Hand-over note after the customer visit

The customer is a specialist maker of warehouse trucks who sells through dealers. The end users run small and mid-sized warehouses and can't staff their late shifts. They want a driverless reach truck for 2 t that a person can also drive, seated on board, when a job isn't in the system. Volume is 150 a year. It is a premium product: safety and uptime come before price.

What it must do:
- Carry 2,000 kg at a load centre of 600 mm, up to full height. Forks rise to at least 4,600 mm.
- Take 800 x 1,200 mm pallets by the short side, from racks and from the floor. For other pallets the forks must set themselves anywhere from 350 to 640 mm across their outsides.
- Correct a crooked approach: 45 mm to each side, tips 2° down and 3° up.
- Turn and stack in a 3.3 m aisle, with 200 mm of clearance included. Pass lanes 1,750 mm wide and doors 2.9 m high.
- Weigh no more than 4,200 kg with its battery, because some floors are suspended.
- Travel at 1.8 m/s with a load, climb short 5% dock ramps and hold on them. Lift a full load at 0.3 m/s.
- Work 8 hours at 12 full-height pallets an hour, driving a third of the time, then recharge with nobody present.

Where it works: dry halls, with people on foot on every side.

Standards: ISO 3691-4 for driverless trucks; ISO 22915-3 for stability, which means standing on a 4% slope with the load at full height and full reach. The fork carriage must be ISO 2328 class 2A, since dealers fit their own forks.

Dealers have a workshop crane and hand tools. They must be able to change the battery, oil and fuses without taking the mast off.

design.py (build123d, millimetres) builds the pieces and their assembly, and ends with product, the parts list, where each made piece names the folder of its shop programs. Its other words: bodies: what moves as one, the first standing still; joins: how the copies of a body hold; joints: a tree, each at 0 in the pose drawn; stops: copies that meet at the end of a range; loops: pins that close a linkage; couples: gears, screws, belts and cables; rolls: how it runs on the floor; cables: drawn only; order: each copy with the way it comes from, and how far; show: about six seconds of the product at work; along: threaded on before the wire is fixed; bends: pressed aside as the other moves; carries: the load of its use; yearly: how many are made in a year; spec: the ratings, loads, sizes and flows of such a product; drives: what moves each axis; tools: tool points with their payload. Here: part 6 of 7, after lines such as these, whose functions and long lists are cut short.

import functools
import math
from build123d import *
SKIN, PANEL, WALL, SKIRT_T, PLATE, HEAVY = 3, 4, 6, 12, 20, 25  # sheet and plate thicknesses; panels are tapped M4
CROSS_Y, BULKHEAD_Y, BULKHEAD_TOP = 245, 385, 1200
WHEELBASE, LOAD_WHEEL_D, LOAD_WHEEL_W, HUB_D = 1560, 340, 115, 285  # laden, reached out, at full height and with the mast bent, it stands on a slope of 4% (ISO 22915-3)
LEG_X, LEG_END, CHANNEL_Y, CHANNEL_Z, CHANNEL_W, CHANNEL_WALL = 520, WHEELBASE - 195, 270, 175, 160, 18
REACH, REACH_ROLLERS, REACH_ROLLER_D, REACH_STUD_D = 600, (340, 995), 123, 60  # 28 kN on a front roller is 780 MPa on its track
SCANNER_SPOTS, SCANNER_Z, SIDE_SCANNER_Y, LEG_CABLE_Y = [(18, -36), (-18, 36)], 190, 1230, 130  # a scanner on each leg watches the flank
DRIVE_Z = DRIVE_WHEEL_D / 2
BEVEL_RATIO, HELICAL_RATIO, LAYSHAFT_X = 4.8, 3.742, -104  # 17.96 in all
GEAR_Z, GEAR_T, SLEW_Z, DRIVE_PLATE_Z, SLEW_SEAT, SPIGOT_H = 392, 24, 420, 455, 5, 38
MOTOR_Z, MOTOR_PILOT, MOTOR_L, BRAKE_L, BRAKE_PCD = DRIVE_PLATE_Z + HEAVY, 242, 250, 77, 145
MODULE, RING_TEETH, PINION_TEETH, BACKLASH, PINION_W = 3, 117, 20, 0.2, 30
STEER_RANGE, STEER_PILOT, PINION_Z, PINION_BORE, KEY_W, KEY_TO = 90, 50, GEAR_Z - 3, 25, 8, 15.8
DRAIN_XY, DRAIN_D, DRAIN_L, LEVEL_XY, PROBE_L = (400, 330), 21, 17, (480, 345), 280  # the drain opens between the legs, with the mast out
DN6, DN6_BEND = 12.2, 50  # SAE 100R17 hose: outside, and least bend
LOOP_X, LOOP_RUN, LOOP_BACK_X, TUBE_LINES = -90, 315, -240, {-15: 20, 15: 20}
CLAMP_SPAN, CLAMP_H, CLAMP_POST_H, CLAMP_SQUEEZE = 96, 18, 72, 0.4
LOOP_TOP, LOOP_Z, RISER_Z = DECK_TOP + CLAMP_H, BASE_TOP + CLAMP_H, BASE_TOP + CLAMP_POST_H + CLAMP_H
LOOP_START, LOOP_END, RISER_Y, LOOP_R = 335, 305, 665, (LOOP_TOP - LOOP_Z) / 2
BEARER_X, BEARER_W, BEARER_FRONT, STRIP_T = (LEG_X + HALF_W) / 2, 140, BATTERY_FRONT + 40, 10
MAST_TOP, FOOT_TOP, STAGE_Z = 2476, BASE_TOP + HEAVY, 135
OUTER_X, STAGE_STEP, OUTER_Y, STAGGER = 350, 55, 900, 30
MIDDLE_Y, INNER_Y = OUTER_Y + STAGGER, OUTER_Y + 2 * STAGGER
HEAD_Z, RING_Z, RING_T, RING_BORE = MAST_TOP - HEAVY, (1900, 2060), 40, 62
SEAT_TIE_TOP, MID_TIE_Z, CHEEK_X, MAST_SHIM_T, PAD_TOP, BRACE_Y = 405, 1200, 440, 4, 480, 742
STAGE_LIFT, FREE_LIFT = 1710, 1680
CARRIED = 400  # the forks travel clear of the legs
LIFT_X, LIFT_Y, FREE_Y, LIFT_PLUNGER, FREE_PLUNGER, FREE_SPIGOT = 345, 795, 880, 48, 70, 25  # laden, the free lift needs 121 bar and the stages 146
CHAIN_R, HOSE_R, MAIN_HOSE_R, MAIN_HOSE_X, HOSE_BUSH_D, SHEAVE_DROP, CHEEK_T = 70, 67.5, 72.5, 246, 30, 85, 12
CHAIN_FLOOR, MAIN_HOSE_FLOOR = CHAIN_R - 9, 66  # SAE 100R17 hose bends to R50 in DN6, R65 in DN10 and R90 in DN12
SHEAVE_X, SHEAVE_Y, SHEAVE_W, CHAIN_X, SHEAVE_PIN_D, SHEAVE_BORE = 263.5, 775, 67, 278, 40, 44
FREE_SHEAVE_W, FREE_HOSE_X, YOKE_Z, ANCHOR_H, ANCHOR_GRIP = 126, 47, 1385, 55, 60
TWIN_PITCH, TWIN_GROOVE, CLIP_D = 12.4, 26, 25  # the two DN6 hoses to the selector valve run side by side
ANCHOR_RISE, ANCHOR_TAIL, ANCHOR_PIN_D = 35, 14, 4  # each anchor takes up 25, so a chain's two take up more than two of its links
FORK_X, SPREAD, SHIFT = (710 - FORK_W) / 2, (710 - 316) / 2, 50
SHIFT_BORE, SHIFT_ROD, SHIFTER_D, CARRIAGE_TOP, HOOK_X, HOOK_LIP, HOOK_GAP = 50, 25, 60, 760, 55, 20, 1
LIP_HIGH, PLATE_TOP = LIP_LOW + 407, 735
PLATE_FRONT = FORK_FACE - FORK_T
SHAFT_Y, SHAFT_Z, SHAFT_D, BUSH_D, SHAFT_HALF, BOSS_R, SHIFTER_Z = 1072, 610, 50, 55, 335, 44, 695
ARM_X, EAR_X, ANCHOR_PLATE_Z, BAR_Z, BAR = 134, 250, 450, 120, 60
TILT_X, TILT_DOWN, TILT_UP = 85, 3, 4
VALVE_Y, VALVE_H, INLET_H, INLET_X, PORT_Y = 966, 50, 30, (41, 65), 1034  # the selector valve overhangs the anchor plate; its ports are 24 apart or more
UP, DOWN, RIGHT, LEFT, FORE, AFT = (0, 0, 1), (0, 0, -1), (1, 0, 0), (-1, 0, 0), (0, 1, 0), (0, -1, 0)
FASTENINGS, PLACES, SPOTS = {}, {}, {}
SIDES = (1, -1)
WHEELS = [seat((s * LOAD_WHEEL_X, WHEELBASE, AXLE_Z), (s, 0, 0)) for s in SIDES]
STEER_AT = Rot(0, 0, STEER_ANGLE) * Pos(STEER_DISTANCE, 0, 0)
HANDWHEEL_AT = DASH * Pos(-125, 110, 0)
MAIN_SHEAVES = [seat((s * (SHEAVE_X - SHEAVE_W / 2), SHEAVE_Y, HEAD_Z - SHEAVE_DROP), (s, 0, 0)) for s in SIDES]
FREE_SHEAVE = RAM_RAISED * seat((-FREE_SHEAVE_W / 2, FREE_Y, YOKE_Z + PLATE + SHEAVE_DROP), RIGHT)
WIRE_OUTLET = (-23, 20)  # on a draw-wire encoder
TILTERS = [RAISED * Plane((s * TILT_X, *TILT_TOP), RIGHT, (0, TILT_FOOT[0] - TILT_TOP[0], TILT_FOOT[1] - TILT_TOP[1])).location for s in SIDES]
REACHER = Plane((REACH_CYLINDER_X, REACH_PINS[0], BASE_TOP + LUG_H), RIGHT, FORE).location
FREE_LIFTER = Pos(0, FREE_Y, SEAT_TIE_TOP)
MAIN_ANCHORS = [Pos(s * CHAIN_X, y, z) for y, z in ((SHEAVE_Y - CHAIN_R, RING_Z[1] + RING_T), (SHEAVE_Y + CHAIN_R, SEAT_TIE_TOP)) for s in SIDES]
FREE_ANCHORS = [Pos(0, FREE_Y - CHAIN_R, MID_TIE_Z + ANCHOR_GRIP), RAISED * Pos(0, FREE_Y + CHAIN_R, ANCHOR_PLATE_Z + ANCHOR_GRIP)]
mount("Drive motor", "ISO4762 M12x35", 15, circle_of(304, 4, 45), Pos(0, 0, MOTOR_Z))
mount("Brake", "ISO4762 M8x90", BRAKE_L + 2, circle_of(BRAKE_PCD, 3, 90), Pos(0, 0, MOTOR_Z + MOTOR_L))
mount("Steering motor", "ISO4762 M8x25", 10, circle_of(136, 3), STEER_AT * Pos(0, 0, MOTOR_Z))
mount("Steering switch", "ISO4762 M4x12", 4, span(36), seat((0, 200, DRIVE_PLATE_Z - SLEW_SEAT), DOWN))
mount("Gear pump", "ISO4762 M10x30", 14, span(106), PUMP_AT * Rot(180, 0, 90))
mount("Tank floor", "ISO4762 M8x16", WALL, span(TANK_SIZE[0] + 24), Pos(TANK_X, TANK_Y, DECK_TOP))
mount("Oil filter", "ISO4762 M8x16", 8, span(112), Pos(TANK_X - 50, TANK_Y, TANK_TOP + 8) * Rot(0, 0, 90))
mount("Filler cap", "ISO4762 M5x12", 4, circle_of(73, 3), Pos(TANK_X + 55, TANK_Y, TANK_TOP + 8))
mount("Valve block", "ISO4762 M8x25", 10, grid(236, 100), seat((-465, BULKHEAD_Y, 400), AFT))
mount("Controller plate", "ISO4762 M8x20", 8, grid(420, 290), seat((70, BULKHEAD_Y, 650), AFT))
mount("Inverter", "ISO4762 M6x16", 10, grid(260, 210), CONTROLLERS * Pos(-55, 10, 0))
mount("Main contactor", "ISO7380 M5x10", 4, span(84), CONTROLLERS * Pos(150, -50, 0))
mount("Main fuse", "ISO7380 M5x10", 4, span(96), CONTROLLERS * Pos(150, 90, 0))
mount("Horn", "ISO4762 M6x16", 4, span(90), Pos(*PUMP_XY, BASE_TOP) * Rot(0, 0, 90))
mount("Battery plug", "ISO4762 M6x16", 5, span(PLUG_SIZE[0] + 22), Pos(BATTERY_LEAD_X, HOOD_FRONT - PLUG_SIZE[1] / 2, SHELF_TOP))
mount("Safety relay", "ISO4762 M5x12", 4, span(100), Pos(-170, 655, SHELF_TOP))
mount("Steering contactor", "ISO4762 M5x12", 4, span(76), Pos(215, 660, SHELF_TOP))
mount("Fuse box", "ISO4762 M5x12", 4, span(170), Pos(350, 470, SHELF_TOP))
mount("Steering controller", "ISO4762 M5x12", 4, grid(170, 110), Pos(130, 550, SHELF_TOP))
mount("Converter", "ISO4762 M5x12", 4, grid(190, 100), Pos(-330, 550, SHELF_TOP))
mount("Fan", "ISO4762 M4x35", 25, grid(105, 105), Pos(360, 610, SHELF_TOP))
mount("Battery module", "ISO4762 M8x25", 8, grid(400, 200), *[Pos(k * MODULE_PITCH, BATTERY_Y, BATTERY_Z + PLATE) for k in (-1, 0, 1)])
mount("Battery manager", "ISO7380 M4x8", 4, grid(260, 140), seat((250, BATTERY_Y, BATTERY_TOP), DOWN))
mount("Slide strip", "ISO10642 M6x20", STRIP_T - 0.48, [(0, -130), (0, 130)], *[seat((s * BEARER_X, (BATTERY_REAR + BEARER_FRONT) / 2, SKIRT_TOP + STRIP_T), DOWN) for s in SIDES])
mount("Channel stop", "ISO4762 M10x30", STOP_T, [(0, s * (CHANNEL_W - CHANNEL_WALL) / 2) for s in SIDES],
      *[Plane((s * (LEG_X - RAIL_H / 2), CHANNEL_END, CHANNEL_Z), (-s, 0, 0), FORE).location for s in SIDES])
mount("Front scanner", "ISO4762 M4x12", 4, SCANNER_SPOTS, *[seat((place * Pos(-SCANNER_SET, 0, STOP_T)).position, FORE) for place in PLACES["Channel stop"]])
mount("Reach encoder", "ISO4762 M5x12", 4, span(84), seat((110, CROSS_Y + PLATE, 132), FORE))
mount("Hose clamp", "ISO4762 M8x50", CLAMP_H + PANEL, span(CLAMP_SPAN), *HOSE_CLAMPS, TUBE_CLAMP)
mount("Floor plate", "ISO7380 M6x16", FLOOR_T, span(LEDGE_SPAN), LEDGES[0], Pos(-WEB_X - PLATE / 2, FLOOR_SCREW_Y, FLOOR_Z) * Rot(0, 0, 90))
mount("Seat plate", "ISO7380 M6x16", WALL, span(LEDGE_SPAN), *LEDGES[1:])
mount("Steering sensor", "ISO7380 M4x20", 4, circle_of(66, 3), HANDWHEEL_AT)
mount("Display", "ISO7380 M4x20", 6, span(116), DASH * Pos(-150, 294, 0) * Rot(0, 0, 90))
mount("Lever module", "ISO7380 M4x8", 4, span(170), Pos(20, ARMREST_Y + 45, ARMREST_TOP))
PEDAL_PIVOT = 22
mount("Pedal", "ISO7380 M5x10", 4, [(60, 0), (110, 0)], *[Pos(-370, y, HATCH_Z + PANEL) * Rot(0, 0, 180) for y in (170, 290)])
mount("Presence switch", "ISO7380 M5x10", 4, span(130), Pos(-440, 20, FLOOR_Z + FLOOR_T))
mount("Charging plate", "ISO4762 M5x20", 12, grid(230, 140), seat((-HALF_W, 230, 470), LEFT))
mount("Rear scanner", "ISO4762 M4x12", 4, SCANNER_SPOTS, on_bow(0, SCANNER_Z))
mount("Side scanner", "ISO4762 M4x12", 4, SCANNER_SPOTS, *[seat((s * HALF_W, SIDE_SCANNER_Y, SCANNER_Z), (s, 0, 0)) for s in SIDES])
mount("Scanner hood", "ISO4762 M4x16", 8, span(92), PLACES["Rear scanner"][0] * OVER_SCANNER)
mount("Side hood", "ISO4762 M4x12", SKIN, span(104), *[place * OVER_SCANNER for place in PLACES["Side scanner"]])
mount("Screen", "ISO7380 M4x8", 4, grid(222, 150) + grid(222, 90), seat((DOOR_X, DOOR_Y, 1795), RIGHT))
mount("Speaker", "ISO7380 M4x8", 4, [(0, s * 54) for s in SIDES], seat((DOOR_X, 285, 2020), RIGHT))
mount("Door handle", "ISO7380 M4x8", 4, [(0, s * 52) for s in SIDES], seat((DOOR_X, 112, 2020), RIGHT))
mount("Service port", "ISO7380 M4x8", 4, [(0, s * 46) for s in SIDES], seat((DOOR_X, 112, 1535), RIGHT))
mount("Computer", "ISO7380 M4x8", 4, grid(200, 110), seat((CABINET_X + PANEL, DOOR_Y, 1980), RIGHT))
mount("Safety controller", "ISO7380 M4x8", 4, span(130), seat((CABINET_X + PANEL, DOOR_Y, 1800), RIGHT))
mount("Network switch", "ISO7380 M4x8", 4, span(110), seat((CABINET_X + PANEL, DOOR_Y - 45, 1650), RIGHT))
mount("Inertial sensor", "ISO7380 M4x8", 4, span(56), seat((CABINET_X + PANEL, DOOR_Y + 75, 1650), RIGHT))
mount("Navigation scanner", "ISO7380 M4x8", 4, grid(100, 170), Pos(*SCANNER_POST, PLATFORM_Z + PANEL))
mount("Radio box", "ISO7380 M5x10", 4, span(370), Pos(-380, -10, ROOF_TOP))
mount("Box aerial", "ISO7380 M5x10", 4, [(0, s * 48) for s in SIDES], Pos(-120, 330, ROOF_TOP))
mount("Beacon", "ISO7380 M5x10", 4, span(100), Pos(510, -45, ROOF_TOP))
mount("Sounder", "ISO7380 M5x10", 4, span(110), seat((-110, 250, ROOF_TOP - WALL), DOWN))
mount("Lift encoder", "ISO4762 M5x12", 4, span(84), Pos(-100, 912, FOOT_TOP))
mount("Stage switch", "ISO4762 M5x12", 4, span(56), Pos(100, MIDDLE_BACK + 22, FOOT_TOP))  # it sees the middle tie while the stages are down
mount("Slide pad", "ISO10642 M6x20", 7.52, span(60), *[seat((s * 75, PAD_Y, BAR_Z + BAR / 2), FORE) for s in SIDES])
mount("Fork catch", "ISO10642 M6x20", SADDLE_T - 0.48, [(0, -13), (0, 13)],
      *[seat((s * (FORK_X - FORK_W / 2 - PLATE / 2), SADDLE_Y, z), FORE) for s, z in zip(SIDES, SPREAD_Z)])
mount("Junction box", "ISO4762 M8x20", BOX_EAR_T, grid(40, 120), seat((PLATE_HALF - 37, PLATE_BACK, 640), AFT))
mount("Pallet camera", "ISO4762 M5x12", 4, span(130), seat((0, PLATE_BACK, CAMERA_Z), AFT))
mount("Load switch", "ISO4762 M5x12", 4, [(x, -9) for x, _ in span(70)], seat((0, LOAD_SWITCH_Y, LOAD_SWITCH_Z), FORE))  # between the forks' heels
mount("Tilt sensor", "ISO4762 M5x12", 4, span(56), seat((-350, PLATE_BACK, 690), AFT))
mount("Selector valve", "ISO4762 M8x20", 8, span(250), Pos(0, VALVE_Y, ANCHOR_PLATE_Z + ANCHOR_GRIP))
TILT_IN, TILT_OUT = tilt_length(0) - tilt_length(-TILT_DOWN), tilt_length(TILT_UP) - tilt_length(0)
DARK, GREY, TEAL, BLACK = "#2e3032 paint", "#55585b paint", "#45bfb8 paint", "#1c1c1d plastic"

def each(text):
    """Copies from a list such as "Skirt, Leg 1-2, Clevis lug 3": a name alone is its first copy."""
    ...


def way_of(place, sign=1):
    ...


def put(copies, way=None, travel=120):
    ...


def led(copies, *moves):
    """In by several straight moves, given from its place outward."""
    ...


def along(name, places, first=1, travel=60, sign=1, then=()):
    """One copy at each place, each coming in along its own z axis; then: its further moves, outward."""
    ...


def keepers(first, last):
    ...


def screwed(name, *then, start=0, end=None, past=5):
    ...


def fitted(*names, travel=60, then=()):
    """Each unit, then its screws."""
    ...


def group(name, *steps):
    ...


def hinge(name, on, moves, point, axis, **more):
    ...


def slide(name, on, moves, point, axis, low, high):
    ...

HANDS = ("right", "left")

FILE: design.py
JOINTS = [
    hinge("steer", "frame", "swivel", (0, 0, SLEW_Z), UP, range=[-STEER_RANGE, STEER_RANGE]),
    hinge("drive", "swivel", "drive wheel", (0, 0, DRIVE_Z), LEFT),
    hinge("layshaft", "swivel", "layshaft", (LAYSHAFT_X, 0, 300), UP),
    hinge("drive rotor", "frame", "drive rotor", (0, 0, MOTOR_Z), UP),
    hinge("steering pinion", "frame", "steering pinion", (STEER_AT * Pos(0, 0, MOTOR_Z)).position, UP),
    *[hinge(f"{hand} wheel", "frame", f"{hand} wheel", (place * Pos(0, 0, LOAD_WHEEL_W / 2)).position, LEFT) for hand, place in zip(HANDS, WHEELS)],
    hinge("handwheel", "frame", "handwheel", HANDWHEEL_AT.position, way_of(HANDWHEEL_AT), holds_by=each("Steering sensor, Steering sensor shaft")),
    # The pedals are not held by friction: springs inside each unit return them
    *[hinge(name, "frame", name, (place * Pos(0, 0, PEDAL_PIVOT)).position, AFT, range=[0, 14], holds_by=each(f"Pedal {k + 1}, Pedal tread {k + 1}"))
      for k, (name, place) in enumerate(zip(("brake pedal", "speed pedal"), PLACES["Pedal"]))],
    slide("reach", "frame", "outer mast", (0, OUTER_Y, CHANNEL_Z), FORE, 0, REACH),
    hinge("reach barrel", "frame", "reach barrel", REACHER.position, RIGHT, range=[-0.5, 0.5]),  # free on its pin; pinned at both ends it only follows the rollers' play
    slide("reach rod", "reach barrel", "reach rod", REACHER.position, FORE, 0, REACH),
    slide("mast lift", "outer mast", "middle mast", (0, OUTER_Y, 440), UP, 0, STAGE_LIFT),
    *[hinge(f"{hand} sheave", "middle mast", f"{hand} sheave", place.position, LEFT) for hand, place in zip(HANDS, MAIN_SHEAVES)],
    slide("inner lift", "middle mast", "inner mast", (0, MIDDLE_Y, 440), UP, 0, STAGE_LIFT),
    slide("free ram", "inner mast", "free ram", FREE_LIFTER.position, UP, -CARRIED / 2, (FREE_LIFT - CARRIED) / 2),
    hinge("free sheave", "free ram", "free sheave", FREE_SHEAVE.position, RIGHT),
    slide("free lift", "inner mast", "carriage", (0, INNER_Y, 450 + CARRIED), UP, -CARRIED, FREE_LIFT - CARRIED),
    hinge("tilt", "carriage", "tilt frame", (0, SHAFT_Y, SHAFT_Z + CARRIED), RIGHT, range=[-TILT_DOWN, TILT_UP]),
    *[hinge(f"{hand} tilt barrel", "carriage", f"{hand} tilt barrel", place.position, RIGHT, range=[-7, 9]) for hand, place in zip(HANDS, TILTERS)],
    *[slide(f"{hand} tilt rod", f"{hand} tilt barrel", f"{hand} tilt rod", place.position, way_of(place), -TILT_IN, TILT_OUT) for hand, place in zip(HANDS, TILTERS)],
    slide("side shift", "tilt frame", "fork plate", (0, SHAFT_Y, SHAFT_Z + CARRIED), RIGHT, -SHIFT, SHIFT),
    *[slide(f"{hand} spread", "fork plate", f"{hand} fork", (s * FORK_X, PLATE_FRONT, LIP_HIGH + CARRIED), (s, 0, 0), -SPREAD, 0) for hand, s in zip(HANDS, SIDES)],
]
CYLINDERS = {"reach": "Reach barrel, Reach rod", "reach rod": "Reach barrel, Reach rod", "mast lift": "Lift barrel, Lift ram",
             "free ram": "Free lift barrel, Free lift ram", "free lift": "Free lift barrel, Free lift ram",
             "right tilt rod": "Tilt barrel, Tilt rod", "left tilt rod": "Tilt barrel 2, Tilt rod 2", "side shift": "Shift barrel, Shift rod",
             "right spread": "Spread barrel, Spread rod", "left spread": "Spread barrel 2, Spread rod 2"}
RELIEF = 17.5  # N/mm2


def push(bore, rod_d=0):
    """A cylinder's force at relief pressure."""
    return round(RELIEF * math.pi / 4 * (bore**2 - rod_d**2))


def drive(joint, by, rated, peak, speed):
    brake = joint != "steer"  # only the wheel has a brake; lock valves hold the cylinders
    return {"joint": joint, "by": each(by), "rated": rated, "peak": peak, "speed": speed, "brake": brake}


TILT_TORQUE = round(2 * push(55) * (TILT_IN + TILT_OUT) / math.radians(TILT_DOWN + TILT_UP) / 1000)
DRIVES = [
    drive("drive", "Drive motor stator, Drive motor rotor", 570, 1400, 668),
    drive("steer", "Steering motor case, Steering motor shaft", 320, 600, 90),
    drive("reach", CYLINDERS["reach"], push(50, 30), push(50), 150),
    drive("mast lift", CYLINDERS["mast lift"], 2 * push(LIFT_PLUNGER), 2 * push(LIFT_PLUNGER), 180),
    drive("free lift", CYLINDERS["free lift"], push(FREE_PLUNGER) // 2, push(FREE_PLUNGER) // 2, 400),  # one valve feeds both lifts; this one needs less pressure and goes first
    drive("tilt", CYLINDERS["right tilt rod"], TILT_TORQUE, TILT_TORQUE, 3),  # the left cylinder works beside the right, and the torque is that of both
    drive("side shift", CYLINDERS["side shift"], push(SHIFT_BORE, SHIFT_ROD), push(SHIFT_BORE), 60),
    *[drive(f"{hand} spread", CYLINDERS[f"{hand} spread"], push(32, 20), push(32), 50) for hand in HANDS],
]
COUPLES = [
    {"follows": "layshaft", "drive": "drive", "ratio": BEVEL_RATIO, "between": each("Gearbox layshaft, Gearbox output"), "unit": True},
    {"follows": "drive rotor", "drive": "layshaft", "ratio": -HELICAL_RATIO, "between": each("Gearbox input, Gearbox layshaft"), "unit": True},
    {"follows": "steering pinion", "drive": "steer", "ratio": -RING_TEETH / PINION_TEETH, "between": each("Steering pinion, Ring gear")},
    # The cables of these two are the leaf chains
    {"follows": "inner lift", "drive": "mast lift", "ratio": 1, "cable": True},
    {"follows": "free ram", "drive": "free lift", "ratio": 0.5, "cable": True},
]


def cable(d, finish, *way, bend=None):
    """Along corners (x, y, z), bent at three diameters, at bend or at a fourth number.

    A body's name holds for the corners after it; after "one to other" a bend hangs free between the two.
    """
    corners, through = [], []
    for item in way:
        if isinstance(item, str):
            bodies = item.split(" to ")
        else:
            corners.append((bodies, Vector(*item[:3]), item[3] if len(item) > 3 else bend or 3 * d))
            bodies = bodies[-1:]
    legs = [(b[1] - a[1]).normalized() for a, b in zip(corners, corners[1:])]
    for (bodies, point, r), before, after in zip(corners, legs[:1] + legs, legs + legs[-1:]):
        setback = r * math.tan(math.radians(before.get_angle(after)) / 2)
        for body, spot, heading in ((bodies[0], point - before * setback, before), (bodies[-1], point + after * setback, after)):
            if not through or (spot - Vector(through[-1][1])).length > 0.5:
                through.append([body, [round(v, 2) for v in spot], [round(v, 4) for v in heading]])
    return {"d": d, "finish": finish, "through": through}


def hose(*way):
    return cable(DN6, HOSE, *way, bend=DN6_BEND)


def chain(first, sheave_body, centre, last):  # drawn as a round cable as thick as its links are high
    """A leaf chain from anchor (body, place) to anchor, over a sheave."""
    ends = [tuple((place * Pos(0, 0, ANCHOR_RISE + ANCHOR_H)).position) for _, place in (first, last)]
    return cable(18, "blackened steel", first[0], ends[0], sheave_body, *[(x, y, centre.position.Z + CHAIN_R, CHAIN_R) for x, y, _ in ends], last[0], ends[1])


def draw_wire(name, body, end_body, length):
    outlet = PLACES[name][0] * Pos(*WIRE_OUTLET, 70)
    return cable(1, "steel", body, tuple(outlet.position), end_body, tuple((outlet * Pos(0, 0, length)).position))


def loop_bend(x):
    return [(x, LOOP_END + LOOP_RUN + LOOP_R, z, LOOP_R) for z in (LOOP_TOP, LOOP_Z)]


def reach_loop(place):
    """From the deck's clamp through the energy chain, then in a flat turn to the clamp before the mast."""
    x, back = LOOP_X + place, LOOP_BACK_X - place
    r = (x - back) / 2
    return [(x, LOOP_START, LOOP_TOP), "outer mast", *loop_bend(x), *[(u, LOOP_END - 12 - r, LOOP_Z, r) for u in (x, back)],
            (back, RISER_Y - 195, LOOP_Z, LOOP_R), (back, RISER_Y - 55, RISER_Z, LOOP_R)]


def over_sheave(x, y, z, r):
    return [(x, y + s * r, z + r, r) for s in (-1, 1)]


def twin_line(s, place, y):
    """One of the selector valve's two hoses: through the energy chain, across the mast's foot at y, and over both sheaves."""
    x, u, z = MAIN_HOSE_X + s * TWIN_PITCH / 2, FREE_HOSE_X - s * TWIN_PITCH / 2, SEAT_TIE_TOP + 15 - s * DN6 / 2
    main = over_sheave(x, SHEAVE_Y, HEAD_Z - SHEAVE_DROP, MAIN_HOSE_FLOOR + DN6 / 2)
    free = over_sheave(u, FREE_Y, FREE_SHEAVE.position.Z, CHAIN_FLOOR + DN6 / 2)
    inlet = INLET_X[s < 0]
    return [*reach_loop(place), (LOOP_BACK_X - place, y, RISER_Z), (x, y, RISER_Z), (x, y, 1560), (*main[0][:2], 1720), (*main[0][:2], 2100), "middle mast", *main,
            "inner mast", (x, 843, z), (150, 843, z), (*free[0][:2], z), (*free[0][:2], 1225), "free ram", *free,
            "carriage", (*free[1][:2], 1005), (inlet, free[1][1], 955), (inlet, free[1][1], VALVE_Z + INLET_H)]


def battery_lead(x, z, end):
    """From the case down into a hanging loop, and up to the socket: over 800 long, where drawing the battery 400 out takes 720."""
    return [(x, 794, z), (x, 794, 790), (x, 902, 790), (x, 902, end), (x, 780, end)]


def shift_loop(y):
    """A rolling loop under the tilt shaft: its bend moves 25 each way as the fork plate shifts 50."""
    return [(-71, y, 976, 21), (-71, y, 934, 21), "fork plate"]


def through_leg(s, z):
    """From the motor bay at height z to a side scanner."""
    return [(s * x, *rest) for x, *rest in ((BEARER_X, LEG_CABLE_Y, z), (BEARER_X, LEG_CABLE_Y, 108), (640, SIDE_SCANNER_Y, 108), (640, SIDE_SCANNER_Y, 245),
                                            (698, SIDE_SCANNER_Y, 245), (698, SIDE_SCANNER_Y, 220))]


def tip_lead(s, y):
    """Along a fork, then a rolling loop on the upper back bar: its bend moves 99 inward as the fork closes 197. It joins the loom at y."""
    along_fork = [(305, 2288, 441), (305, 2275, 441), (257.5, 2180, 441), (257.5, 1290, 441), (250, 1230, 441), (250, 1158, 441), (250, 1158, 923), (250, 1099, 923),
                  (310, 1099, 923, 24), (310, 1099, 875, 24)]
    return cable(4, SIGNAL, f"{HANDS[s < 0]} fork", *[(s * x, *rest) for x, *rest in along_fork],
                 "fork plate", (s * 30, 1099, 875), (s * 30, 1099, 905), (s * 30, y, 948), (417, y, 948))


def by_tank(k, x):
    """Lane k of the loom: down behind the seat, and along the tank's rear edge to x, clear of its filler and filter."""
    z = 765 + 9 * k
    return [(570 + 9 * k, 255, 880), (570 + 9 * k, 255, z), (570 + 9 * k, 195, z), (x, 195, z)]


VALVE_Z = ANCHOR_PLATE_Z + ANCHOR_GRIP + CARRIED
HOSE, POWER, PLUS, PHASE, SIGNAL, NETWORK = "black rubber", "#202022 rubber", "#c02820 rubber", "#e07820 rubber", "#3c3e42 rubber", "#2e7d4f rubber"

# Rails; all are isolated from the frame
#   48 V, 540 A when lifting and driving at rated power, 795 A for seconds: three modules in series, 600 A battery manager (900 A for 30 s), 640 A plug,
#     slow 425 A fuse (it bears 540 A for minutes, and a lift takes 14 s), 600 A main contactor, 95 mm2 cables. Pulling the plug, from outside, makes all dead.
#     The fuse box branches at the plug: 50 A through the steering contactor to the steering controller, 20 A for the converter,
#     250 A and a 300 A contactor for the 300 A charging plate, and 10 A through the key relay, round the main contactor, to the inverter's key input.
#     That lead feeds the inverter's logic and precharges its DC link, and stays live in a protective stop; the main contactor closes only once the link is within 3 V.
#   24 V, 25 A: the converter. It feeds the valve board through the safety relay, and the cabinet, lamp board, scanners, cameras, radio and carriage
#     through the safety controller's fused terminals.
#   5 V, 0.2 A: from the inverter for the pedals, and from the steering controller for the steering sensor.
# Drivers and inputs; each has the cable of its name below
#   Drive motor (7 kW, 300 A peak) and pump motor (15 kW, 450 A peak): inverter, three phases each. It also reads the pump's speed sensor and the pedals.
#   Brake (24 V, 2.1 A): inverter's brake output; it closes without current.
#   Steering motor (45 A peak), its encoder, the reference switch and the steering sensor: steering controller.
#   Six valve coils (1 A each), horn (1.5 A) and fan: valve board. Beacon, indicators, line lamps and spot lamp: lamp board.
#   Selector coils, tip sensors, load switch, tilt sensor, pallet camera and cylinder positions: junction box on the fork plate.
#   Drive encoder, both draw-wire encoders, all five low scanners, contact edge, levers, seat and presence switches and door buttons: safety controller.
#   Pressure sensor and stage switch: safety controller. It stops lifting at an overload, lowering when a chain goes slack, and driving fast with the stages up.
#   Oil level sensor: inverter, which shows the level on the display and stops the pump when it is low.
#   Navigation scanner, obstacle camera and radio: network switch, each with a 24 V lead of its own. Screen, speaker, sounder and inertial sensor: computer.
#   Main, steering and charging contactors, key relay and safety relay: safety controller's outputs, each read back; the charging plate is dead until the truck has docked.
#   The five emergency stops, contact edge and low scanners open two safety channels. These drop the inverter's enable, the main contactor and the safety relay,
#     which takes the 24 V from the valve board, so that springs shut every valve; the steering contactor follows once the truck stands.
# Hose ends, plugs and the looms' ties are left out
# A hydraulic line is SAE 100R17 hose where it flexes and steel tube where it is fixed; each is drawn as one
CABLES = [
    *[chain(("outer mast", MAIN_ANCHORS[k]), "middle mast", MAIN_SHEAVES[k], ("inner mast", MAIN_ANCHORS[k + 2])) for k in (0, 1)],
    chain(("inner mast", FREE_ANCHORS[0]), "free ram", FREE_SHEAVE, ("carriage", FREE_ANCHORS[1])),
    draw_wire("Reach encoder", "frame", "outer mast", BRACE_Y - CROSS_Y - PLATE - 70),
    draw_wire("Lift encoder", "outer mast", "carriage", ANCHOR_PLATE_Z + CARRIED - FOOT_TOP - 70),
    # The energy chain that carries the lines over the reach stroke; only its two side bands are drawn, as round cables
    *[cable(12, BLACK, "frame", (x, LOOP_START + PLATE / 2, LOOP_TOP), "outer mast", *loop_bend(x), (x, LOOP_END + PLATE / 2, LOOP_Z))
      for x in (LOOP_X - CLAMP_SPAN / 2, LOOP_X + CLAMP_SPAN / 2)],
    # Hydraulic lines
    cable(37, HOSE, "frame", (587, 156, 330), (587, 35, 330), (476, 35, 330)),  # suction, a moulded elbow
    cable(20, HOSE, "frame", (344, 35, 330), (240, 35, 330, 100), (240, 275, 377, 100), (-170, 275, 377), (-215, 275, 330), (-305, 185, 330),  # pressure
          (-395, 185, 420), (-395, 281, 420)),
    cable(20, HOSE, "frame", (363, 280, 750), (260, 280, 750), (260, 280, 665), (260, 215, 600), (260, 305, 510), (125, 305, 377), (-200, 305, 377),  # return
          (-245, 305, 330), (-350, 200, 330), (-440, 200, 420), (-440, 281, 420)),
    cable(20, HOSE, "frame", (-395, 281, 380), (-395, 205, 380), (-65, 205, 380), (-65, 280, 305), *reach_loop(25), (-265, 675, 185)),  # main lift
    cable(18, HOSE, "outer mast", (-265, 675, 185), (-265, 783, 185, 52), (-317.5, 783, 185)),  # main lift, steel tube
    cable(16, HOSE, "outer mast", (-320.3, 778, 135), (320.3, 778, 135)),  # between the lift cylinders
    cable(16, HOSE, "outer mast", (-319, 780, 300), (-251, 780, 300), (-251, 780, 1560), (-251, 701, 1720), (-251, 701, 2100), "middle mast",  # free lift
          (-251, 701, 2440, 74), (-251, 849, 2440, 74), "inner mast", (-251, 843, 415.5), (-150, 843, 415.5), (-40, 865.6, 420)),
    cable(13, HOSE, "frame", (-490, 281, 420), (-490, 173, 420), (-490, 173, 205), (-315, 173, 205), (-315, 630, 205), (-343, 630, 175)),  # reach in
    cable(13, HOSE, "frame", (-535, 281, 380), (-535, 160, 380), (-360, 160, 380), (-360, -30, 380), (-360, -30, 180)),  # reach out
    hose("frame", (-440, 281, 380), (-440, 231, 380), (-370, 231, 345), (-290, 248, 393), (-167, 248, 305), (-100, 248, 305), *twin_line(1, -10, 768.5)),  # to the selector valve
    hose("frame", (-490, 281, 380), (-490, 160, 380), (-385, 220, 345), (-247, 220, 350), (-175, 220, 305), (-85, 220, 305), *twin_line(-1, 5, 781)),  # from the selector valve
    # Each hose from the selector valve is bowed, so that it has length in hand for tilt and shift
    hose("carriage", (90, PORT_Y, VALVE_Z), (90, PORT_Y, 890), "carriage to right tilt barrel", (112, PORT_Y, 840), (85, 1036, 785.5), (85, 1008.7, 769)),  # tilt back
    hose("carriage", (-90, PORT_Y, VALVE_Z), (-90, PORT_Y, 880), "carriage to left tilt barrel", (-112, 1050, 820, 120), (-85, 1072, 737.3), (-85, 1039.8, 717.8)),  # tilt forward
    cable(8, HOSE, "right tilt barrel", (54.9, 965, 755), "left tilt barrel", (-54.9, 965, 755)),  # between the tilt cylinders, steel tube
    cable(8, HOSE, "right tilt barrel", (55, 995, 705), "left tilt barrel", (-55, 995, 705)),  # between the tilt cylinders, steel tube
    hose("carriage", (90, 1016, VALVE_Z + VALVE_H), (90, 1016, 1025), "tilt frame", (-70, 1016, 1039), (-70, 1050.8, 1073.8)),  # shift right
    hose("carriage", (-90, 1030, VALVE_Z + VALVE_H), (-90, 1030, 1015), "tilt frame", (70, 1030, 1027), (70, 1056.2, 1069.5)),  # shift left
    *[hose("carriage", (x, PORT_Y, VALVE_Z), (x, PORT_Y, 868), "carriage to fork plate", (x, 937, 730), (x, 1088, 730)) for x in (-12, 12)],  # right fork wider and narrower
    *[hose("carriage", (x, PORT_Y, VALVE_Z), (x, PORT_Y, 892), "carriage to fork plate", (x + 35, 1066, 800, 150), (x, 1068, 695), (x, 1093.9, 669.1))  # left fork wider and narrower
      for x in (36, 60)],
    # 48 V; the cables of 18 are 95 mm2, those of 14 are 50 and those of 12 are 35
    cable(18, POWER, "frame", (-275, 485, 837), (-275, 485, 895), (-150, 485, 895), (-150, 665, 895), (-150, 665, 837)),  # module link
    cable(18, POWER, "frame", (150, 485, 837), (150, 485, 895), (275, 485, 895), (275, 665, 895), (275, 665, 837)),  # module link
    cable(18, POWER, "frame", (-575, 665, 837), (-575, 665, 1010), (40, 665, 1010), (80, 625, 1010), (160, 625, 1010), (160, 625, 1079)),  # cells, minus
    cable(18, PLUS, "frame", (575, 485, 837), (575, 485, 1010), (280, 485, 1010), (240, 525, 1010), (160, 525, 1010), (160, 525, 1079)),  # cells, plus
    cable(18, PLUS, "frame", (340, 525, 1079), (340, 525, 950), (532, 525, 950), *battery_lead(532, 950, 1245)),  # battery lead, plus
    cable(18, POWER, "frame", (340, 625, 1079), (340, 625, 950), (488, 625, 950), *battery_lead(488, 950, 1245)),  # battery lead, minus
    cable(18, PLUS, "frame", (535, 590, 1245), (535, 445, 1245), (610, 370, 1245), (610, 370, 820), (170, 370, 820), (170, 260, 820), (250, 260, 740),  # plug to fuse
          (250, 333, 740)),
    cable(18, POWER, "frame", (510, 590, 1245), (510, 525, 1245), (510, 475, 1306), (620, 380, 1306), (620, 290, 1306), (620, 290, 792),  # plug to inverter, minus
          (545, 347, 792), (320, 347, 792), (245, 277, 792), (245, 215, 740), (85, 215, 580), (85, 289, 580)),
    cable(18, PLUS, "frame", (190, 333, 740), (190, 235, 740), (204, 235, 628), (204, 293, 628)),  # fuse to contactor
    cable(18, PLUS, "frame", (236, 293, 628), (236, 215, 628), (113, 215, 580), (113, 289, 580)),  # contactor to inverter
    cable(12, PHASE, "frame", (-85, 289, 580), (-85, 185, 580), (-85, 185, 640), (-35, 185, 690), (-35, 135, 690)),  # drive motor, U
    cable(12, PHASE, "frame", (-55, 289, 580), (-55, 185, 580), (-55, 185, 645), (0, 185, 700), (0, 135, 700)),  # drive motor, V
    cable(12, PHASE, "frame", (-25, 289, 580), (-25, 220, 580), (-25, 220, 690), (35, 160, 690), (35, 135, 690)),  # drive motor, W
    cable(14, PHASE, "frame", (0, 289, 580), (0, 155, 580), (220, 155, 580), (220, 155, 710), (220, 65, 710), (275, 65, 710)),  # pump motor, U
    cable(14, PHASE, "frame", (30, 289, 580), (30, 175, 580), (220, 175, 580), (220, 175, 725), (220, 85, 725), (275, 85, 725)),  # pump motor, V
    cable(14, PHASE, "frame", (55, 289, 580), (55, 205, 580), (220, 205, 580), (220, 105, 580), (220, 105, 710), (275, 105, 710)),  # pump motor, W
    cable(14, PLUS, "frame", (485, 590, 1235), (485, 480, 1235), (425, 480, 1235)),  # plug to fuse box, plus
    cable(14, POWER, "frame", (470, 590, 1252), (470, 500, 1252), (425, 500, 1252)),  # plug to fuse box, minus

    cable(14, PLUS, "frame", (-670, 220, 470), (-320, 220, 470), (-320, 280, 410), (240, 280, 410), (240, 280, 610), (295, 352, 610), (295, 352, 821),  # charging, plus
          (583, 352, 821), (583, 352, 1265), (583, 440, 1265), (425, 440, 1265)),
    cable(14, POWER, "frame", (-670, 240, 470), (-325, 240, 470), (-325, 300, 410), (125, 300, 410), (125, 300, 565), (281, 300, 565), (281, 300, 650),  # charging, minus
          (281, 369, 700), (284, 369, 785), (645, 369, 785), (645, 369, 1000), (645, 330, 1100), (645, 330, 1265), (645, 455, 1265), (425, 455, 1265)),
    cable(5, PLUS, "frame", (425, 470, 1282), (630, 470, 1282), (630, 340, 1282), (630, 340, 780), (240, 340, 780), (200, 315, 785), (30, 297, 785),  # inverter: key and precharge
          (30, 297, 758)),
    cable(8, POWER, "frame", (275, 480, 1235), (-105, 480, 1235), (-105, 530, 1235), (-245, 530, 1235)),  # converter, two cores
    cable(12, POWER, "frame", (275, 500, 1280), (185, 500, 1280), (185, 565, 1280), (185, 615, 1330), (230, 660, 1330), (230, 660, 1280)),  # fuse box to steering contactor, two cores
    cable(12, POWER, "frame", (200, 660, 1280), (200, 660, 1330), (140, 600, 1330), (140, 600, 1262)),  # steering contactor to controller, two cores
    cable(12, PHASE, "frame", (205, 525, 1250), (440, 525, 1250), (470, 525, 1220), (625, 525, 1220), (625, 355, 1220), (625, 355, 735),  # steering motor, three cores
          (625, 170, 735), (200, 170, 735), (200, 115, 680), (200, -18.6, 680)),
    # 24 V, signals and networks
    cable(9, SIGNAL, "frame", (-260, 492, 1245), (-260, 415, 1245), (495, 415, 1245), (570, 415, 1320), (570, 350, 1385), (570, 265, 1385),  # 24 V to the cabinet
          (570, 265, 1760), (515, 265, 1760)),
    cable(6, SIGNAL, "frame", (-245, 600, 1230), (-200, 600, 1230), (-200, 632.5, 1230)),  # 24 V to the safety relay
    cable(6, SIGNAL, "frame", (-140, 632.5, 1250), (-140, 600, 1250), (-110, 570, 1250), (-110, 570, 1223.6)),  # safety relay to valve board
    cable(5, SIGNAL, "frame", (503, 250, 1785), (590, 250, 1785), (590, 250, 1275), (560, 280, 1275), (560, 540, 1275), (215, 540, 1275),  # safety relay: both coils and their feedback
          (135, 620, 1275), (-110, 620, 1275), (-110, 650, 1245), (-130, 650, 1245)),
    cable(4, SIGNAL, "frame", (515, 260, 1765), (575, 260, 1765), (575, 260, 1320), (575, 525, 1320), (215, 525, 1320), (215, 580, 1255),  # steering contactor: coil and feedback
          (215, 640, 1255)),
    cable(6, SIGNAL, "frame", (503, 165, 1775), (530, 165, 1775), (530, 165, 1520), (429.6, 165, 1520)),  # lamp board, supply
    cable(7, SIGNAL, "frame", (503, 210, 1785), (565, 210, 1785), (565, 210, 960), *by_tank(0, 310), (310, 255, 700), (310, 265, 415), (20, 265, 415),  # carriage: 24 V, CAN and Ethernet
          (0, 265, 395), (-25, 290, 395), (-115, 290, 305), *reach_loop(-25), (-215, 715, 185), (-239.5, 777, 280), (-239.5, 777, 1560),
          (-239.5, 703, 1720), (-239.5, 703, 2100), "middle mast", (-239.5, 705.5, 2435.5, 69.5), (-239.5, 844.5, 2435.5, 69.5), "inner mast",
          (-239.5, 843, 427.5, 36), (-150, 843, 427.5), (-47, 815.5, 440), (-47, 815.5, 1225), "free ram", (-47, 815.5, 1754.5, 64.5),
          (-47, 944.5, 1754.5, 64.5), "carriage", (-47, 944.5, 976), (-47, 978, 976), (20, 1032, 976), (20, 1066, 976), *shift_loop(1066),
          (40, 1066, 934), (75, 1104, 934), (417, 1104, 934)),
    cable(6, NETWORK, "frame", (458, 205, 1685), (535, 205, 1685), (535, 205, 1780), (503, 205, 1780)),  # the carriage cable's Ethernet pairs
    cable(8, SIGNAL, "frame", (-75, 525, 1223.6), (-75, 525, 1291), (590, 525, 1291), (590, 336, 1291), (590, 336, 819), (300, 336, 819),  # valve coils, twelve cores
          (260, 320, 819), (175, 320, 819), (175, 320, 415), (-362, 320, 415)),
    cable(4, SIGNAL, "frame", (503, 200, 1780), (555, 200, 1780), (555, 200, 1410), (565, 200, 1400), (565, 200, 850), (625, 200, 850),  # pressure sensor
          (625, 230, 850), (625, 230, 740), (320, 230, 740), (320, 230, 430), (320, 245, 415), (-380, 245, 415), (-390, 245, 405), (-490, 245, 405),
          (-520, 215, 405), (-535, 215, 420), (-537, 235, 420)),
    cable(7, SIGNAL, "frame", (515, 235, 1765), (572, 235, 1765), (572, 235, 995), *by_tank(5, 65), (65, 295, 810), (65, 295, 758)),  # inverter: CAN and enable
    cable(4, SIGNAL, "frame", (*LEVEL_XY, 755), (*LEVEL_XY, 772), (330, 345, 772), (300, 330, 770), (250, 330, 770), (220, 275, 779), (45, 290, 779), (45, 290, 758)),  # oil level sensor
    cable(5, SIGNAL, "frame", (503, 215, 1790), (590, 215, 1790), (590, 215, 960), *by_tank(4, 220), (220, 285, 801), (220, 285, 605), (220, 311, 605)),  # main contactor: coil and feedback
    cable(6, SIGNAL, "frame", (-15, 295, 758), (-15, 295, 795), (-15, 81, 795)),  # brake
    cable(6, SIGNAL, "frame", (503, 230, 1780), (580, 230, 1780), (580, 230, 820), (580, 35, 820), (60, 35, 820), (40, 55, 820), (10, 55, 820),  # drive encoder
          (10, 27.2, 820)),
    cable(5, SIGNAL, "frame", (65, 287, 750), (65, 160, 750), (390, 160, 750), (390, 130, 780), (390, 65, 780), (390, 65, 760)),  # pump speed sensor
    cable(6, SIGNAL, "frame", (205, 540, 1250), (435, 540, 1250), (435, 510, 1220), (580, 510, 1220), (580, 365, 1220), (580, 365, 840),  # steering encoder
          (580, 337, 805), (205, 337, 805), (205, 300, 802), (205, -60, 802), (205, -60, 765)),
    cable(4, SIGNAL, "frame", (195, 487, 1225), (195, 418, 1225), (525, 418, 1225), (560, 418, 1265), (560, 328, 1265), (560, 328, 800),  # steering reference switch
          (320, 328, 800), (280, 290, 815), (215, 290, 815), (215, 290, 440), (5, 290, 440), (5, 212, 440)),
    cable(5, SIGNAL, "frame", (205, 520, 1240), (435, 520, 1240), (450, 505, 1240), (465, 505, 1225), (575, 505, 1225), (575, 360, 1225),  # steering sensor
          (575, 360, 845), (560, 360, 830), (220, 360, 830), (220, 330, 830), (140, 330, 750), (140, 330, 420), (-355, 330, 420), (-355, 300, 450),
          (-617, 300, 450), (-617, 335, 485), (-617, 335, 600), (-560, 345, 720), (-560, 345, 960), (-515, 300, 960), (-515, 300, 1070), (-430, 300, 1155), (-430, 300, 1235),
          (-250, 120, 1235), (-250, 120, 1341.9)),
    cable(5, SIGNAL, "frame", (195, 487, 1250), (195, 415, 1250), (195, 415, 1345), (585, 415, 1345), (585, 275, 1345), (585, 275, 1790),  # steering controller: CAN and enable
          (565, 255, 1790), (503, 255, 1790)),
    cable(5, SIGNAL, "frame", (55, 570, 1245), (-10, 570, 1245), (-10, 570, 1223.6)),  # valve board, CAN
    cable(5, SIGNAL, "frame", (460, 285, 1905), (460, 285, 1540), (460, 265, 1520), (429.6, 265, 1520)),  # lamp board, CAN
    cable(5, SIGNAL, "frame", (370, 590, 1120), (510, 590, 1120), (510, 590, 1010), *battery_lead(510, 1010, 1230), bend=54),  # battery manager, CAN
    cable(5, SIGNAL, "frame", (555, 590, 1225), (555, 540, 1225), (230, 540, 1225), (220, 540, 1235), (205, 540, 1235)),  # battery plug, CAN
    cable(4, SIGNAL, "frame", (503, 265, 1790), (555, 265, 1790), (580, 290, 1790), (580, 290, 1320), (580, 450, 1320), (580, 450, 1282),  # charging contactor and key relay: coils
          (425, 450, 1282)),
    cable(5, SIGNAL, "frame", (-35, 525, 1223.6), (-35, 525, 1245), (-35, 425, 1245), (270, 425, 1245), (270, 425, 1320), (560, 425, 1320),  # horn
          (560, 245, 1320), (560, 245, 730), (560, 170, 730), (560, 170, 370), (560, 150, 350), (350, 150, 350), (350, 150, 125), (350, 35, 125),
          (373, 35, 125)),
    cable(4, SIGNAL, "frame", (-25, 525, 1223.6), (-25, 525, 1267), (-25, 565, 1267), (215, 565, 1267), (215, 565, 1225), (300, 565, 1225)),  # fan
    cable(5, SIGNAL, "frame", (-10, 287, 735), (-10, 265, 735), (-10, 265, 405), (-617, 265, 405), (-617, 344, 465), (-617, 344, 600),  # display
          (-550, 350, 720), (-550, 350, 1005), (-475, 350, 1080), (-475, 350, 1235), (-425, 300, 1235), (-245, 300, 1235), (-245, 300, 1390)),
    cable(6, SIGNAL, "frame", (503, 245, 1780), (585, 245, 1780), (585, 245, 1155), (550, 280, 1155), (550, 370, 1155), (70, 370, 1155),  # levers
          (50, 370, 1135), (20, 340, 1135), (20, 340, 1170)),
    cable(4, SIGNAL, "frame", (-35, 287, 735), (-35, 235, 735), (-35, 235, 420), (-375, 235, 420), (-375, 170, 420), (-515, 170, 420),  # brake pedal
          (-515, 170, 550), (-414, 170, 550)),
    cable(4, SIGNAL, "frame", (-15, 287, 735), (-15, 255, 735), (-15, 255, 420), (-380, 255, 420), (-380, 290, 455), (-515, 290, 455),  # speed pedal
          (-515, 290, 550), (-414, 290, 550)),
    cable(4, SIGNAL, "frame", (503, 185, 1780), (565, 185, 1780), (565, 185, 855), (620, 185, 855), (620, 230, 855), (620, 230, 745), (585, 210, 745),  # presence switch
          (310, 210, 745), (310, 210, 420), (40, 210, 420), (30, 225, 420), (-315, 225, 420), (-315, 20, 420), (-315, 20, 505), (-440, 20, 505),
          (-440, 20, 530)),
    cable(4, SIGNAL, "frame", (503, 175, 1780), (565, 175, 1780), (565, 175, 1000), (590, 202, 1000), (555, 245, 1000), (510.8, 245, 1000)),  # seat switch
    cable(5, SIGNAL, "frame", (503, 235, 1785), (590, 235, 1785), (590, 235, 865), (593, 235, 850), (593, 235, 725), (593, -85, 725), (593, -85, 485),  # rear scanner
          (275, -85, 485), (275, -170, 485), (-60, -170, 485), (-60, -200, 485), (-60, -200, 245), (0, -200, 245), (0, -248, 245), (0, -248, 220)),
    cable(5, SIGNAL, "frame", (503, 240, 1800), (613, 240, 1800), (613, 240, 865), (562, 240, 850), (562, 240, 735), (545, 205, 735), (310, 205, 735),  # contact edge
          (310, 205, 315), (-315, 205, 315), (-315, -130, 315), (-315, -130, 115), (-370, -130, 115), (-370, -160, 115), (-380, -190, 115),
          (-384, -200, 103), (-384, -209.3, 103)),
    cable(5, SIGNAL, "frame", (503, 230, 1795), (605, 230, 1795), (605, 230, 855), (650, 230, 855), (650, 230, 300), (650, 167, 300), (520, 167, 300),  # right front scanner
          (520, 167, 265), (485, 205, 265), (485, 280, 265), (485, 330, 257.5), (485, 1630, 257.5), (503, 1665, 268), (503, 1712, 268),
          (503, 1712, 205)),
    cable(5, SIGNAL, "frame", (503, 215, 1800), (600, 215, 1800), (600, 215, 860), (621, 240, 845), (621, 240, 747), (590, 222, 747), (315, 222, 747), (315, 222, 315),  # left front scanner
          (75, 222, 315), (60, 210, 315), (-485, 210, 315), (-485, 200, 295), (-485, 200, 265), (-485, 280, 265), (-485, 330, 257.5),
          (-485, 1630, 257.5), (-503, 1665, 268), (-503, 1712, 268), (-503, 1712, 205)),
    cable(5, SIGNAL, "frame", (503, 238, 1812), (620, 238, 1812), (620, 238, 865), (655, 238, 865), (655, 238, 302), (655, LEG_CABLE_Y, 302),  # right side scanner
          *through_leg(1, 302)),
    cable(5, SIGNAL, "frame", (503, 245, 1812), (610, 245, 1812), (610, 245, 752), (610, 200, 752), (305, 200, 752), (305, 225, 700),  # left side scanner
          (305, 225, 322), (75, 225, 322), (50, 187, 322), (-BEARER_X, 187, 322), *through_leg(-1, 322)),
    cable(5, SIGNAL, "frame", (503, 225, 1800), (617, 225, 1800), (617, 225, 972), *by_tank(2, 320), (320, 255, 720), (320, 255, 320),  # reach encoder
          (320, 215, 320), (200, 215, 320), (200, 215, 140), (200, 300, 140), (143, 300, 140)),
    cable(5, SIGNAL, "frame", (503, 255, 1780), (590, 255, 1780), (590, 285, 1780), (590, 285, 960), *by_tank(3, 320), (320, 315, 792), (320, 315, 410),  # lift encoder and stage switch
          (295, 290, 410), (-125, 290, 410), (-125, 290, 305), *reach_loop(-35), (-205, 730, 185), (-120, 755, 170), (-120, 789, 170),
          (-120, 789, 127), (-120, 882, 127)),
    cable(4, SIGNAL, "outer mast", (-67, 900, 140), (80, 900, 140)),  # stage switch
    cable(6, SIGNAL, "frame", (503, 225, 1825), (530, 225, 1825), (530, 225, 1915), (483, 225, 1915)),  # computer, supply
    cable(5, SIGNAL, "frame", (515, 175, 1755), (535, 175, 1755), (535, 175, 1685), (458, 175, 1685)),  # network switch, supply
    cable(6, NETWORK, "frame", (458, 155, 1685), (485, 155, 1685), (485, 155, 1835), (465, 155, 1855), (465, 155, 1905)),  # computer, Ethernet
    cable(6, NETWORK, "frame", (458, 185, 1685), (540, 185, 1685), (540, 185, 1755), (515, 185, 1755)),  # safety controller, Ethernet
    cable(5, SIGNAL, "frame", (465, 295, 1905), (465, 295, 1690), (475, 295, 1680), (475, 295, 1655), (452, 295, 1655)),  # inertial sensor
    cable(6, SIGNAL, "frame", (470, 160, 1905), (470, 160, 1855), (633, 160, 1855)),  # screen
    cable(4, SIGNAL, "frame", (473, 285, 1930), (500, 285, 1930), (500, 285, 2020), (671, 285, 2020)),  # speaker
    cable(6, NETWORK, "frame", (458, 195, 1620), (540, 195, 1620), (540, 110, 1535), (671, 110, 1535)),  # service port
    cable(6, SIGNAL, "frame", (515, 195, 1755), (545, 195, 1755), (545, 195, 1590), (623, 195, 1590)),  # emergency stop on the door; each stop has two channels
    cable(6, SIGNAL, "frame", (503, 180, 1780), (550, 180, 1780), (550, 180, 1590), (465, 180, 1590), (465, -67, 1590)),  # emergency stop at the rear
    cable(6, SIGNAL, "frame", (515, 240, 1760), (565, 240, 1760), (565, 240, 960), *by_tank(1, 300), (300, 265, 715), (320, 265, 680), (320, 265, 405),  # emergency stop on the left
          (320, 325, 405), (-315, 325, 405), (-315, 380, 405), (-315, 380, 480), (-590, 380, 480), (-627, 345, 480), (-627, 345, 600),
          (-640, 355, 690), (-640, 355, 1225), (-640, 245, 1225)),
    cable(6, SIGNAL, "frame", (503, 265, 1780), (590, 265, 1780), (590, 265, 1140), (550, 265, 1140), (550, 370, 1140), (200, 370, 1140),  # emergency stop at the driver's hand
          (200, 370, 1095), (170, 340, 1095), (170, 340, 1122)),
    cable(6, SIGNAL, "frame", (503, 220, 1795), (575, 220, 1795), (575, 220, 1310), (640, 220, 1288), (640, 533, 1288), (205, 533, 1288),  # emergency stop at the fork end
          (205, 625, 1288), (170, 625, 1260), (-530, 625, 1260), (-560, 625, 1290), (-560, 653, 1290)),
    cable(4, SIGNAL, "frame", (515, 255, 1765), (580, 255, 1765), (580, 255, 1650), (623, 255, 1650)),  # stop button
    cable(4, SIGNAL, "frame", (515, 215, 1760), (555, 215, 1760), (555, 325, 1650), (623, 325, 1650)),  # start button
    cable(4, SIGNAL, "frame", (515, 190, 1760), (560, 190, 1760), (560, 190, 1650), (623, 190, 1650)),  # key switch
    cable(4, SIGNAL, "frame", (503, 260, 1775), (585, 260, 1775), (585, 260, 1590), (623, 260, 1590)),  # mode switch
    cable(4, SIGNAL, "frame", (503, 225, 1775), (550, 225, 1775), (550, 225, 1590), (550, 320, 1590), (623, 320, 1590)),  # lamp switch
    cable(4, SIGNAL, "frame", (515, 175, 1765), (545, 175, 1765), (545, 175, 1650), (545, 120, 1650), (623, 120, 1650)),  # reset button
    cable(5, SIGNAL, "frame", (503, 170, 1780), (525, 170, 1780), (525, -40, 1780), (525, -40, 1500), (462, -40, 1500)),  # pendant socket
    cable(7, NETWORK, "frame", (458, 140, 1685), (495, 140, 1685), (495, 140, 2065), (435, 200, 2065), (435, 200, 2250), (110, 200, 2250),  # navigation scanner
          (110, 200, 2379)),
    cable(5, SIGNAL, "frame", (503, 185, 1820), (525, 185, 1820), (525, 185, 2250), (125, 185, 2250), (105, 205, 2250), (105, 205, 2379)),  # navigation scanner, supply
    cable(6, NETWORK, "frame", (458, 150, 1675), (485, 150, 1675), (485, 110, 1675), (435, 110, 1675), (435, -60, 1675), (435, -60, 2255),  # radio
          (385, -10, 2255), (-385, -10, 2255), (-385, -10, 2290)),
    cable(5, SIGNAL, "frame", (515, 195, 1840), (535, 195, 1840), (535, 195, 2255), (120, 195, 2255), (120, 115, 2255), (-380, 115, 2255),  # radio, supply
          (-380, -5, 2255), (-380, -5, 2290)),
    cable(4, SIGNAL, "frame", (-375, -10, 2290), (-375, -10, 2260), (-375, -40, 2260), (-360, -40, 2275), (380, -40, 2275), (380, -40, 2240),  # aerial
          (620, -40, 2240), (620, 20, 2240), (620, 20, 2268)),
    cable(4, SIGNAL, "frame", (-380, -15, 2290), (-380, -15, 2265), (-395, -15, 2250), (-395, 330, 2250), (-120, 330, 2250), (-120, 330, 2290)),  # box aerial
    cable(6, NETWORK, "frame", (458, 130, 1685), (485, 130, 1685), (485, 130, 2060), (425, 130, 2060), (425, -60, 2250), (170, -60, 2250),  # obstacle camera
          (170, -120, 2250), (170, -120, 2350), (170, -143.2, 2350)),
    cable(4, SIGNAL, "frame", (515, 175, 1840), (535, 175, 1840), (535, 175, 2245), (445, 175, 2245), (445, -65, 2245), (175, -65, 2245),  # obstacle camera, supply
          (175, -120, 2245), (175, -120, 2310), (185, -120, 2330), (185, -120, 2350), (185, -143.2, 2350)),
    cable(4, SIGNAL, "frame", (429.6, 180, 1475), (450, 180, 1475), (450, 180, 1535), (425, 180, 1560), (425, -45, 1560), (425, -45, 2230),  # beacon
          (510, -45, 2230), (510, -45, 2290)),
    cable(4, SIGNAL, "frame", (429.6, 190, 1475), (450, 190, 1475), (450, 120, 1475), (450, 120, 1665), (630, 120, 1665), (630, 120, 2268)),  # right indicator
    cable(4, SIGNAL, "frame", (429.6, 200, 1475), (440, 200, 1475), (455, 200, 1485), (455, 135, 1485), (440, 120, 1485), (440, 120, 2070),  # left indicator
          (440, 190, 2070), (440, 190, 2240), (405, 190, 2240), (405, 120, 2240), (-630, 120, 2240), (-630, 120, 2268)),
    cable(4, SIGNAL, "frame", (429.6, 210, 1475), (450, 210, 1475), (450, 210, 1605), (430, 190, 1605), (430, -65, 1605), (430, -65, 2240),  # rear indicator
          (-230, -65, 2240), (-230, -165, 2240), (-230, -165, 2268)),
    cable(4, SIGNAL, "frame", (429.6, 220, 1475), (450, 220, 1475), (450, 220, 1635), (560, 220, 1635), (560, 220, 1790), (590, 250, 1790),  # right line lamp
          (590, 250, 2350), (615, 250, 2350)),
    cable(4, SIGNAL, "frame", (429.6, 230, 1475), (450, 230, 1475), (450, 230, 1695), (450, 120, 1695), (450, 120, 2070), (450, 185, 2070),  # left line lamp
          (450, 185, 2245), (400, 185, 2245), (400, 135, 2245), (-590, 135, 2245), (-590, 250, 2245), (-590, 250, 2350), (-615, 250, 2350)),
    cable(4, SIGNAL, "frame", (429.6, 240, 1475), (450, 240, 1475), (450, 240, 1490), (435, 240, 1505), (435, 110, 1505), (435, 110, 2095),  # spot lamp
          (435, -35, 2240), (415, -35, 2240), (395, -35, 2260), (85, -35, 2260), (-10, -130, 2260), (-10, -130, 2350), (-10, -155, 2350)),
    cable(4, SIGNAL, "frame", (429.6, 250, 1475), (455, 250, 1475), (455, 175, 1545), (425, 175, 1545), (425, -55, 1545), (425, -55, 2240),  # rear line lamp
          (0, -55, 2240), (0, -80, 2265), (0, -245.2, 2265), (0, -245.2, 2226)),
    cable(5, SIGNAL, "frame", (430, 306, 1930), (430, 330, 1930), (430, 330, 2120), (430, 210, 2240), (400, 210, 2240), (400, 240, 2270),  # sounder
          (-85, 240, 2270)),
    tip_lead(1, 1115), tip_lead(-1, 1110),  # tip sensors
    cable(4, NETWORK, "fork plate", (417, 1116, 954), (0, 1116, 954), (0, 1116, 1015)),  # pallet camera
    cable(4, SIGNAL, "fork plate", (417, 1095, 830), (402, 1095, 830), (402, 1095, 512), (100, 1095, 512), (100, 1080, 479), (30, 1080, 479)),  # load switch
    cable(4, SIGNAL, "fork plate", (417, 1109, 954), (-340, 1109, 954), (-340, 1109, 1072)),  # tilt sensor
    cable(5, SIGNAL, "carriage", (95, 960, 953), (95, 960, 976), (40, 1015, 976), (40, 1074, 976), *shift_loop(1074), (35, 1074, 934), (65, 1104, 942),  # selector coils
          (417, 1104, 942)),
    cable(4, SIGNAL, "tilt frame", (45, 1093.2, 1073.8), (45, 1103, 1064), (45, 1103, 976), (20, 1081, 976), *shift_loop(1081), (30, 1081, 934),  # shift position
          (55, 1104, 948), (417, 1104, 948)),
    cable(4, SIGNAL, "fork plate", (417, 1117, 935), (-340, 1117, 935), (-340, 1076, 935), (-340, 1076, 735), (-340, 1088.7, 735)),  # right fork position
    cable(4, SIGNAL, "fork plate", (417, 1105, 830), (395, 1105, 830), (395, 1105, 700), (395, 1076, 660), (360, 1076, 660), (360, 1088.7, 660)),  # left fork position
]

RAISE, OVER_DASH, MAST_ROLLER_PARTS = (0, 0, 400), [(0, 0, 200), (0, -600, 0)], "Roller stud, Mast roller, Roller cap, Side roller"
ORDER = [
    # Frame and guard: welded, then painted
    put("Base plate"), put("Skirt", UP, 200), put("Leg 1-2", UP, 200), put("Leg cap 1-2", FORE), put("Axle plate 1-2", FORE), *along("Stub axle", WHEELS),
    put("Fender 1-2", UP),
    put("Cross member", UP, 200), put("Reach channel", LEFT), put("Reach channel 2", RIGHT), put("Clevis lug 1-2", UP), *keepers(1, 1), put("Deck", UP),
    put("Clamp post", UP), put("Right web, Left web", UP, 450), put("Bulkhead", UP),
    put("Drive plate", UP), put("Pump leg 1-2", UP, 400), put("Pump table", UP), put("Shelf", UP), put("Sill strip", UP),
    put("Rear post", UP, 300), put("Post strip", LEFT), put("Ledge 3", AFT), put("Armrest", AFT), put("Screen tab 1-2", AFT), put("Console post", UP), put("Console arm", AFT),
    put("Left wall", LEFT), put("Ledge", RIGHT), put("Pillar", UP), put("Pillar backing", (-0.8, 0.6, 0)), put("Right wall", RIGHT), put("Ledge 2", LEFT, 300),
    group("cabinet", put("Cabinet"), put("Cabinet floor", DOWN)), put("@cabinet", LEFT, 300),
    group("roof", put("Roof band"), put("Roof plate", UP), put("Roof beam", FORE), put("Post flange, Lamp bracket 1-4", UP), put("Scanner post", UP),
          put("Scanner platform", UP), put("Screen tab 3-4", DOWN), put("Projector ear 1-2", AFT)),
    put("@roof", UP, 150),
    # Wheels
    *[step for k, s in enumerate(SIDES) for step in (
        group(f"{HANDS[k]} wheel", put(f"Wheel hub {k + 1}"), put(f"Load tyre {k + 1}", (s, 0, 0), 130),
              put(f"Wheel bearing inner ring {2 * k + 2}, Wheel bearing outer ring {2 * k + 2}", (-s, 0, 0)), put(f"Hub spacer {k + 1}, Axle spacer {k + 1}", (-s, 0, 0)),
              put(f"Wheel bearing inner ring {2 * k + 1}, Wheel bearing outer ring {2 * k + 1}", (-s, 0, 0)), put(f"Hub circlip {k + 1}", (-s, 0, 0))),
        put(f"@{HANDS[k]} wheel", (s, 0, 0), 150))],
    *along("Axle washer", WHEELS), *screwed("Axle washer"),
    # Drive and steering; the frame hangs on the crane
    put("Slewing outer ring, Slewing inner ring", DOWN, 420), *screwed("Slewing ring"), *fitted("Steering switch", then=[(0, 0, -100), (0, -150, 0)]),
    put("Hose clamp, Tube clamp", UP, 200), put("Hose clamp 2, Tube clamp 2", UP, 200), put("Clamp cover, Clamp cover 4", UP, 200),
    *screwed("Hose clamp", RAISE, end=2), *screwed("Hose clamp", RAISE, start=6),
    group("controllers", put("Controller plate"), *fitted("Inverter", "Main contactor", "Main fuse")), put("@controllers", AFT, 100), *screwed("Controller plate"),
    group("drive unit", put("Gearbox housing, Gearbox input, Gearbox layshaft, Gearbox output"), put("Drive wheel", RIGHT), *screwed("Drive wheel"),
          put("Ring gear", UP), put("Gear shim", UP)),
    put("@drive unit", DOWN, 450), *screwed("Ring gear", RAISE),
    led("Drive motor stator, Drive motor rotor", (0, 0, 120), (0, -500, 0)), *screwed("Drive motor", RAISE), put("Brake body, Brake disc", UP),
    put("Motor encoder", UP), *screwed("Brake", RAISE),
    led("Steering motor case, Steering motor shaft", (0, 0, 120), (0, -400, 0)), *screwed("Steering motor", RAISE), put("Steering pinion", DOWN, 40),
    put("Pinion washer", DOWN, 20), *screwed("Pinion washer"),
    # Hydraulics and power
    group("tank", put("Tank floor"), put("Tank baffle", UP), put("Tank shell", UP, 200), put("Tank socket", AFT), put("Drain socket", DOWN), put("Tank lid", UP),
          *fitted("Filler cap", "Oil filter", travel=350), put("Level sensor", UP, 300)),
    led("@tank", (0, 0, 230), (0, -110, 0), (-150, 0, 0), RAISE, (0, -600, 0)), *screwed("Tank floor", (0, 0, 600), (-200, 0, 0)), put("Drain plug", DOWN),
    *fitted("Horn", then=[(0, 0, 600)]), put("Rubber mount 1-4", UP),
    group("pump unit", put("Pump motor"), *fitted("Gear pump")), led("@pump unit", (0, 0, 500), (-80, 0, 0), (0, -500, 0)), put("Nut M8 1-4", UP, 500),
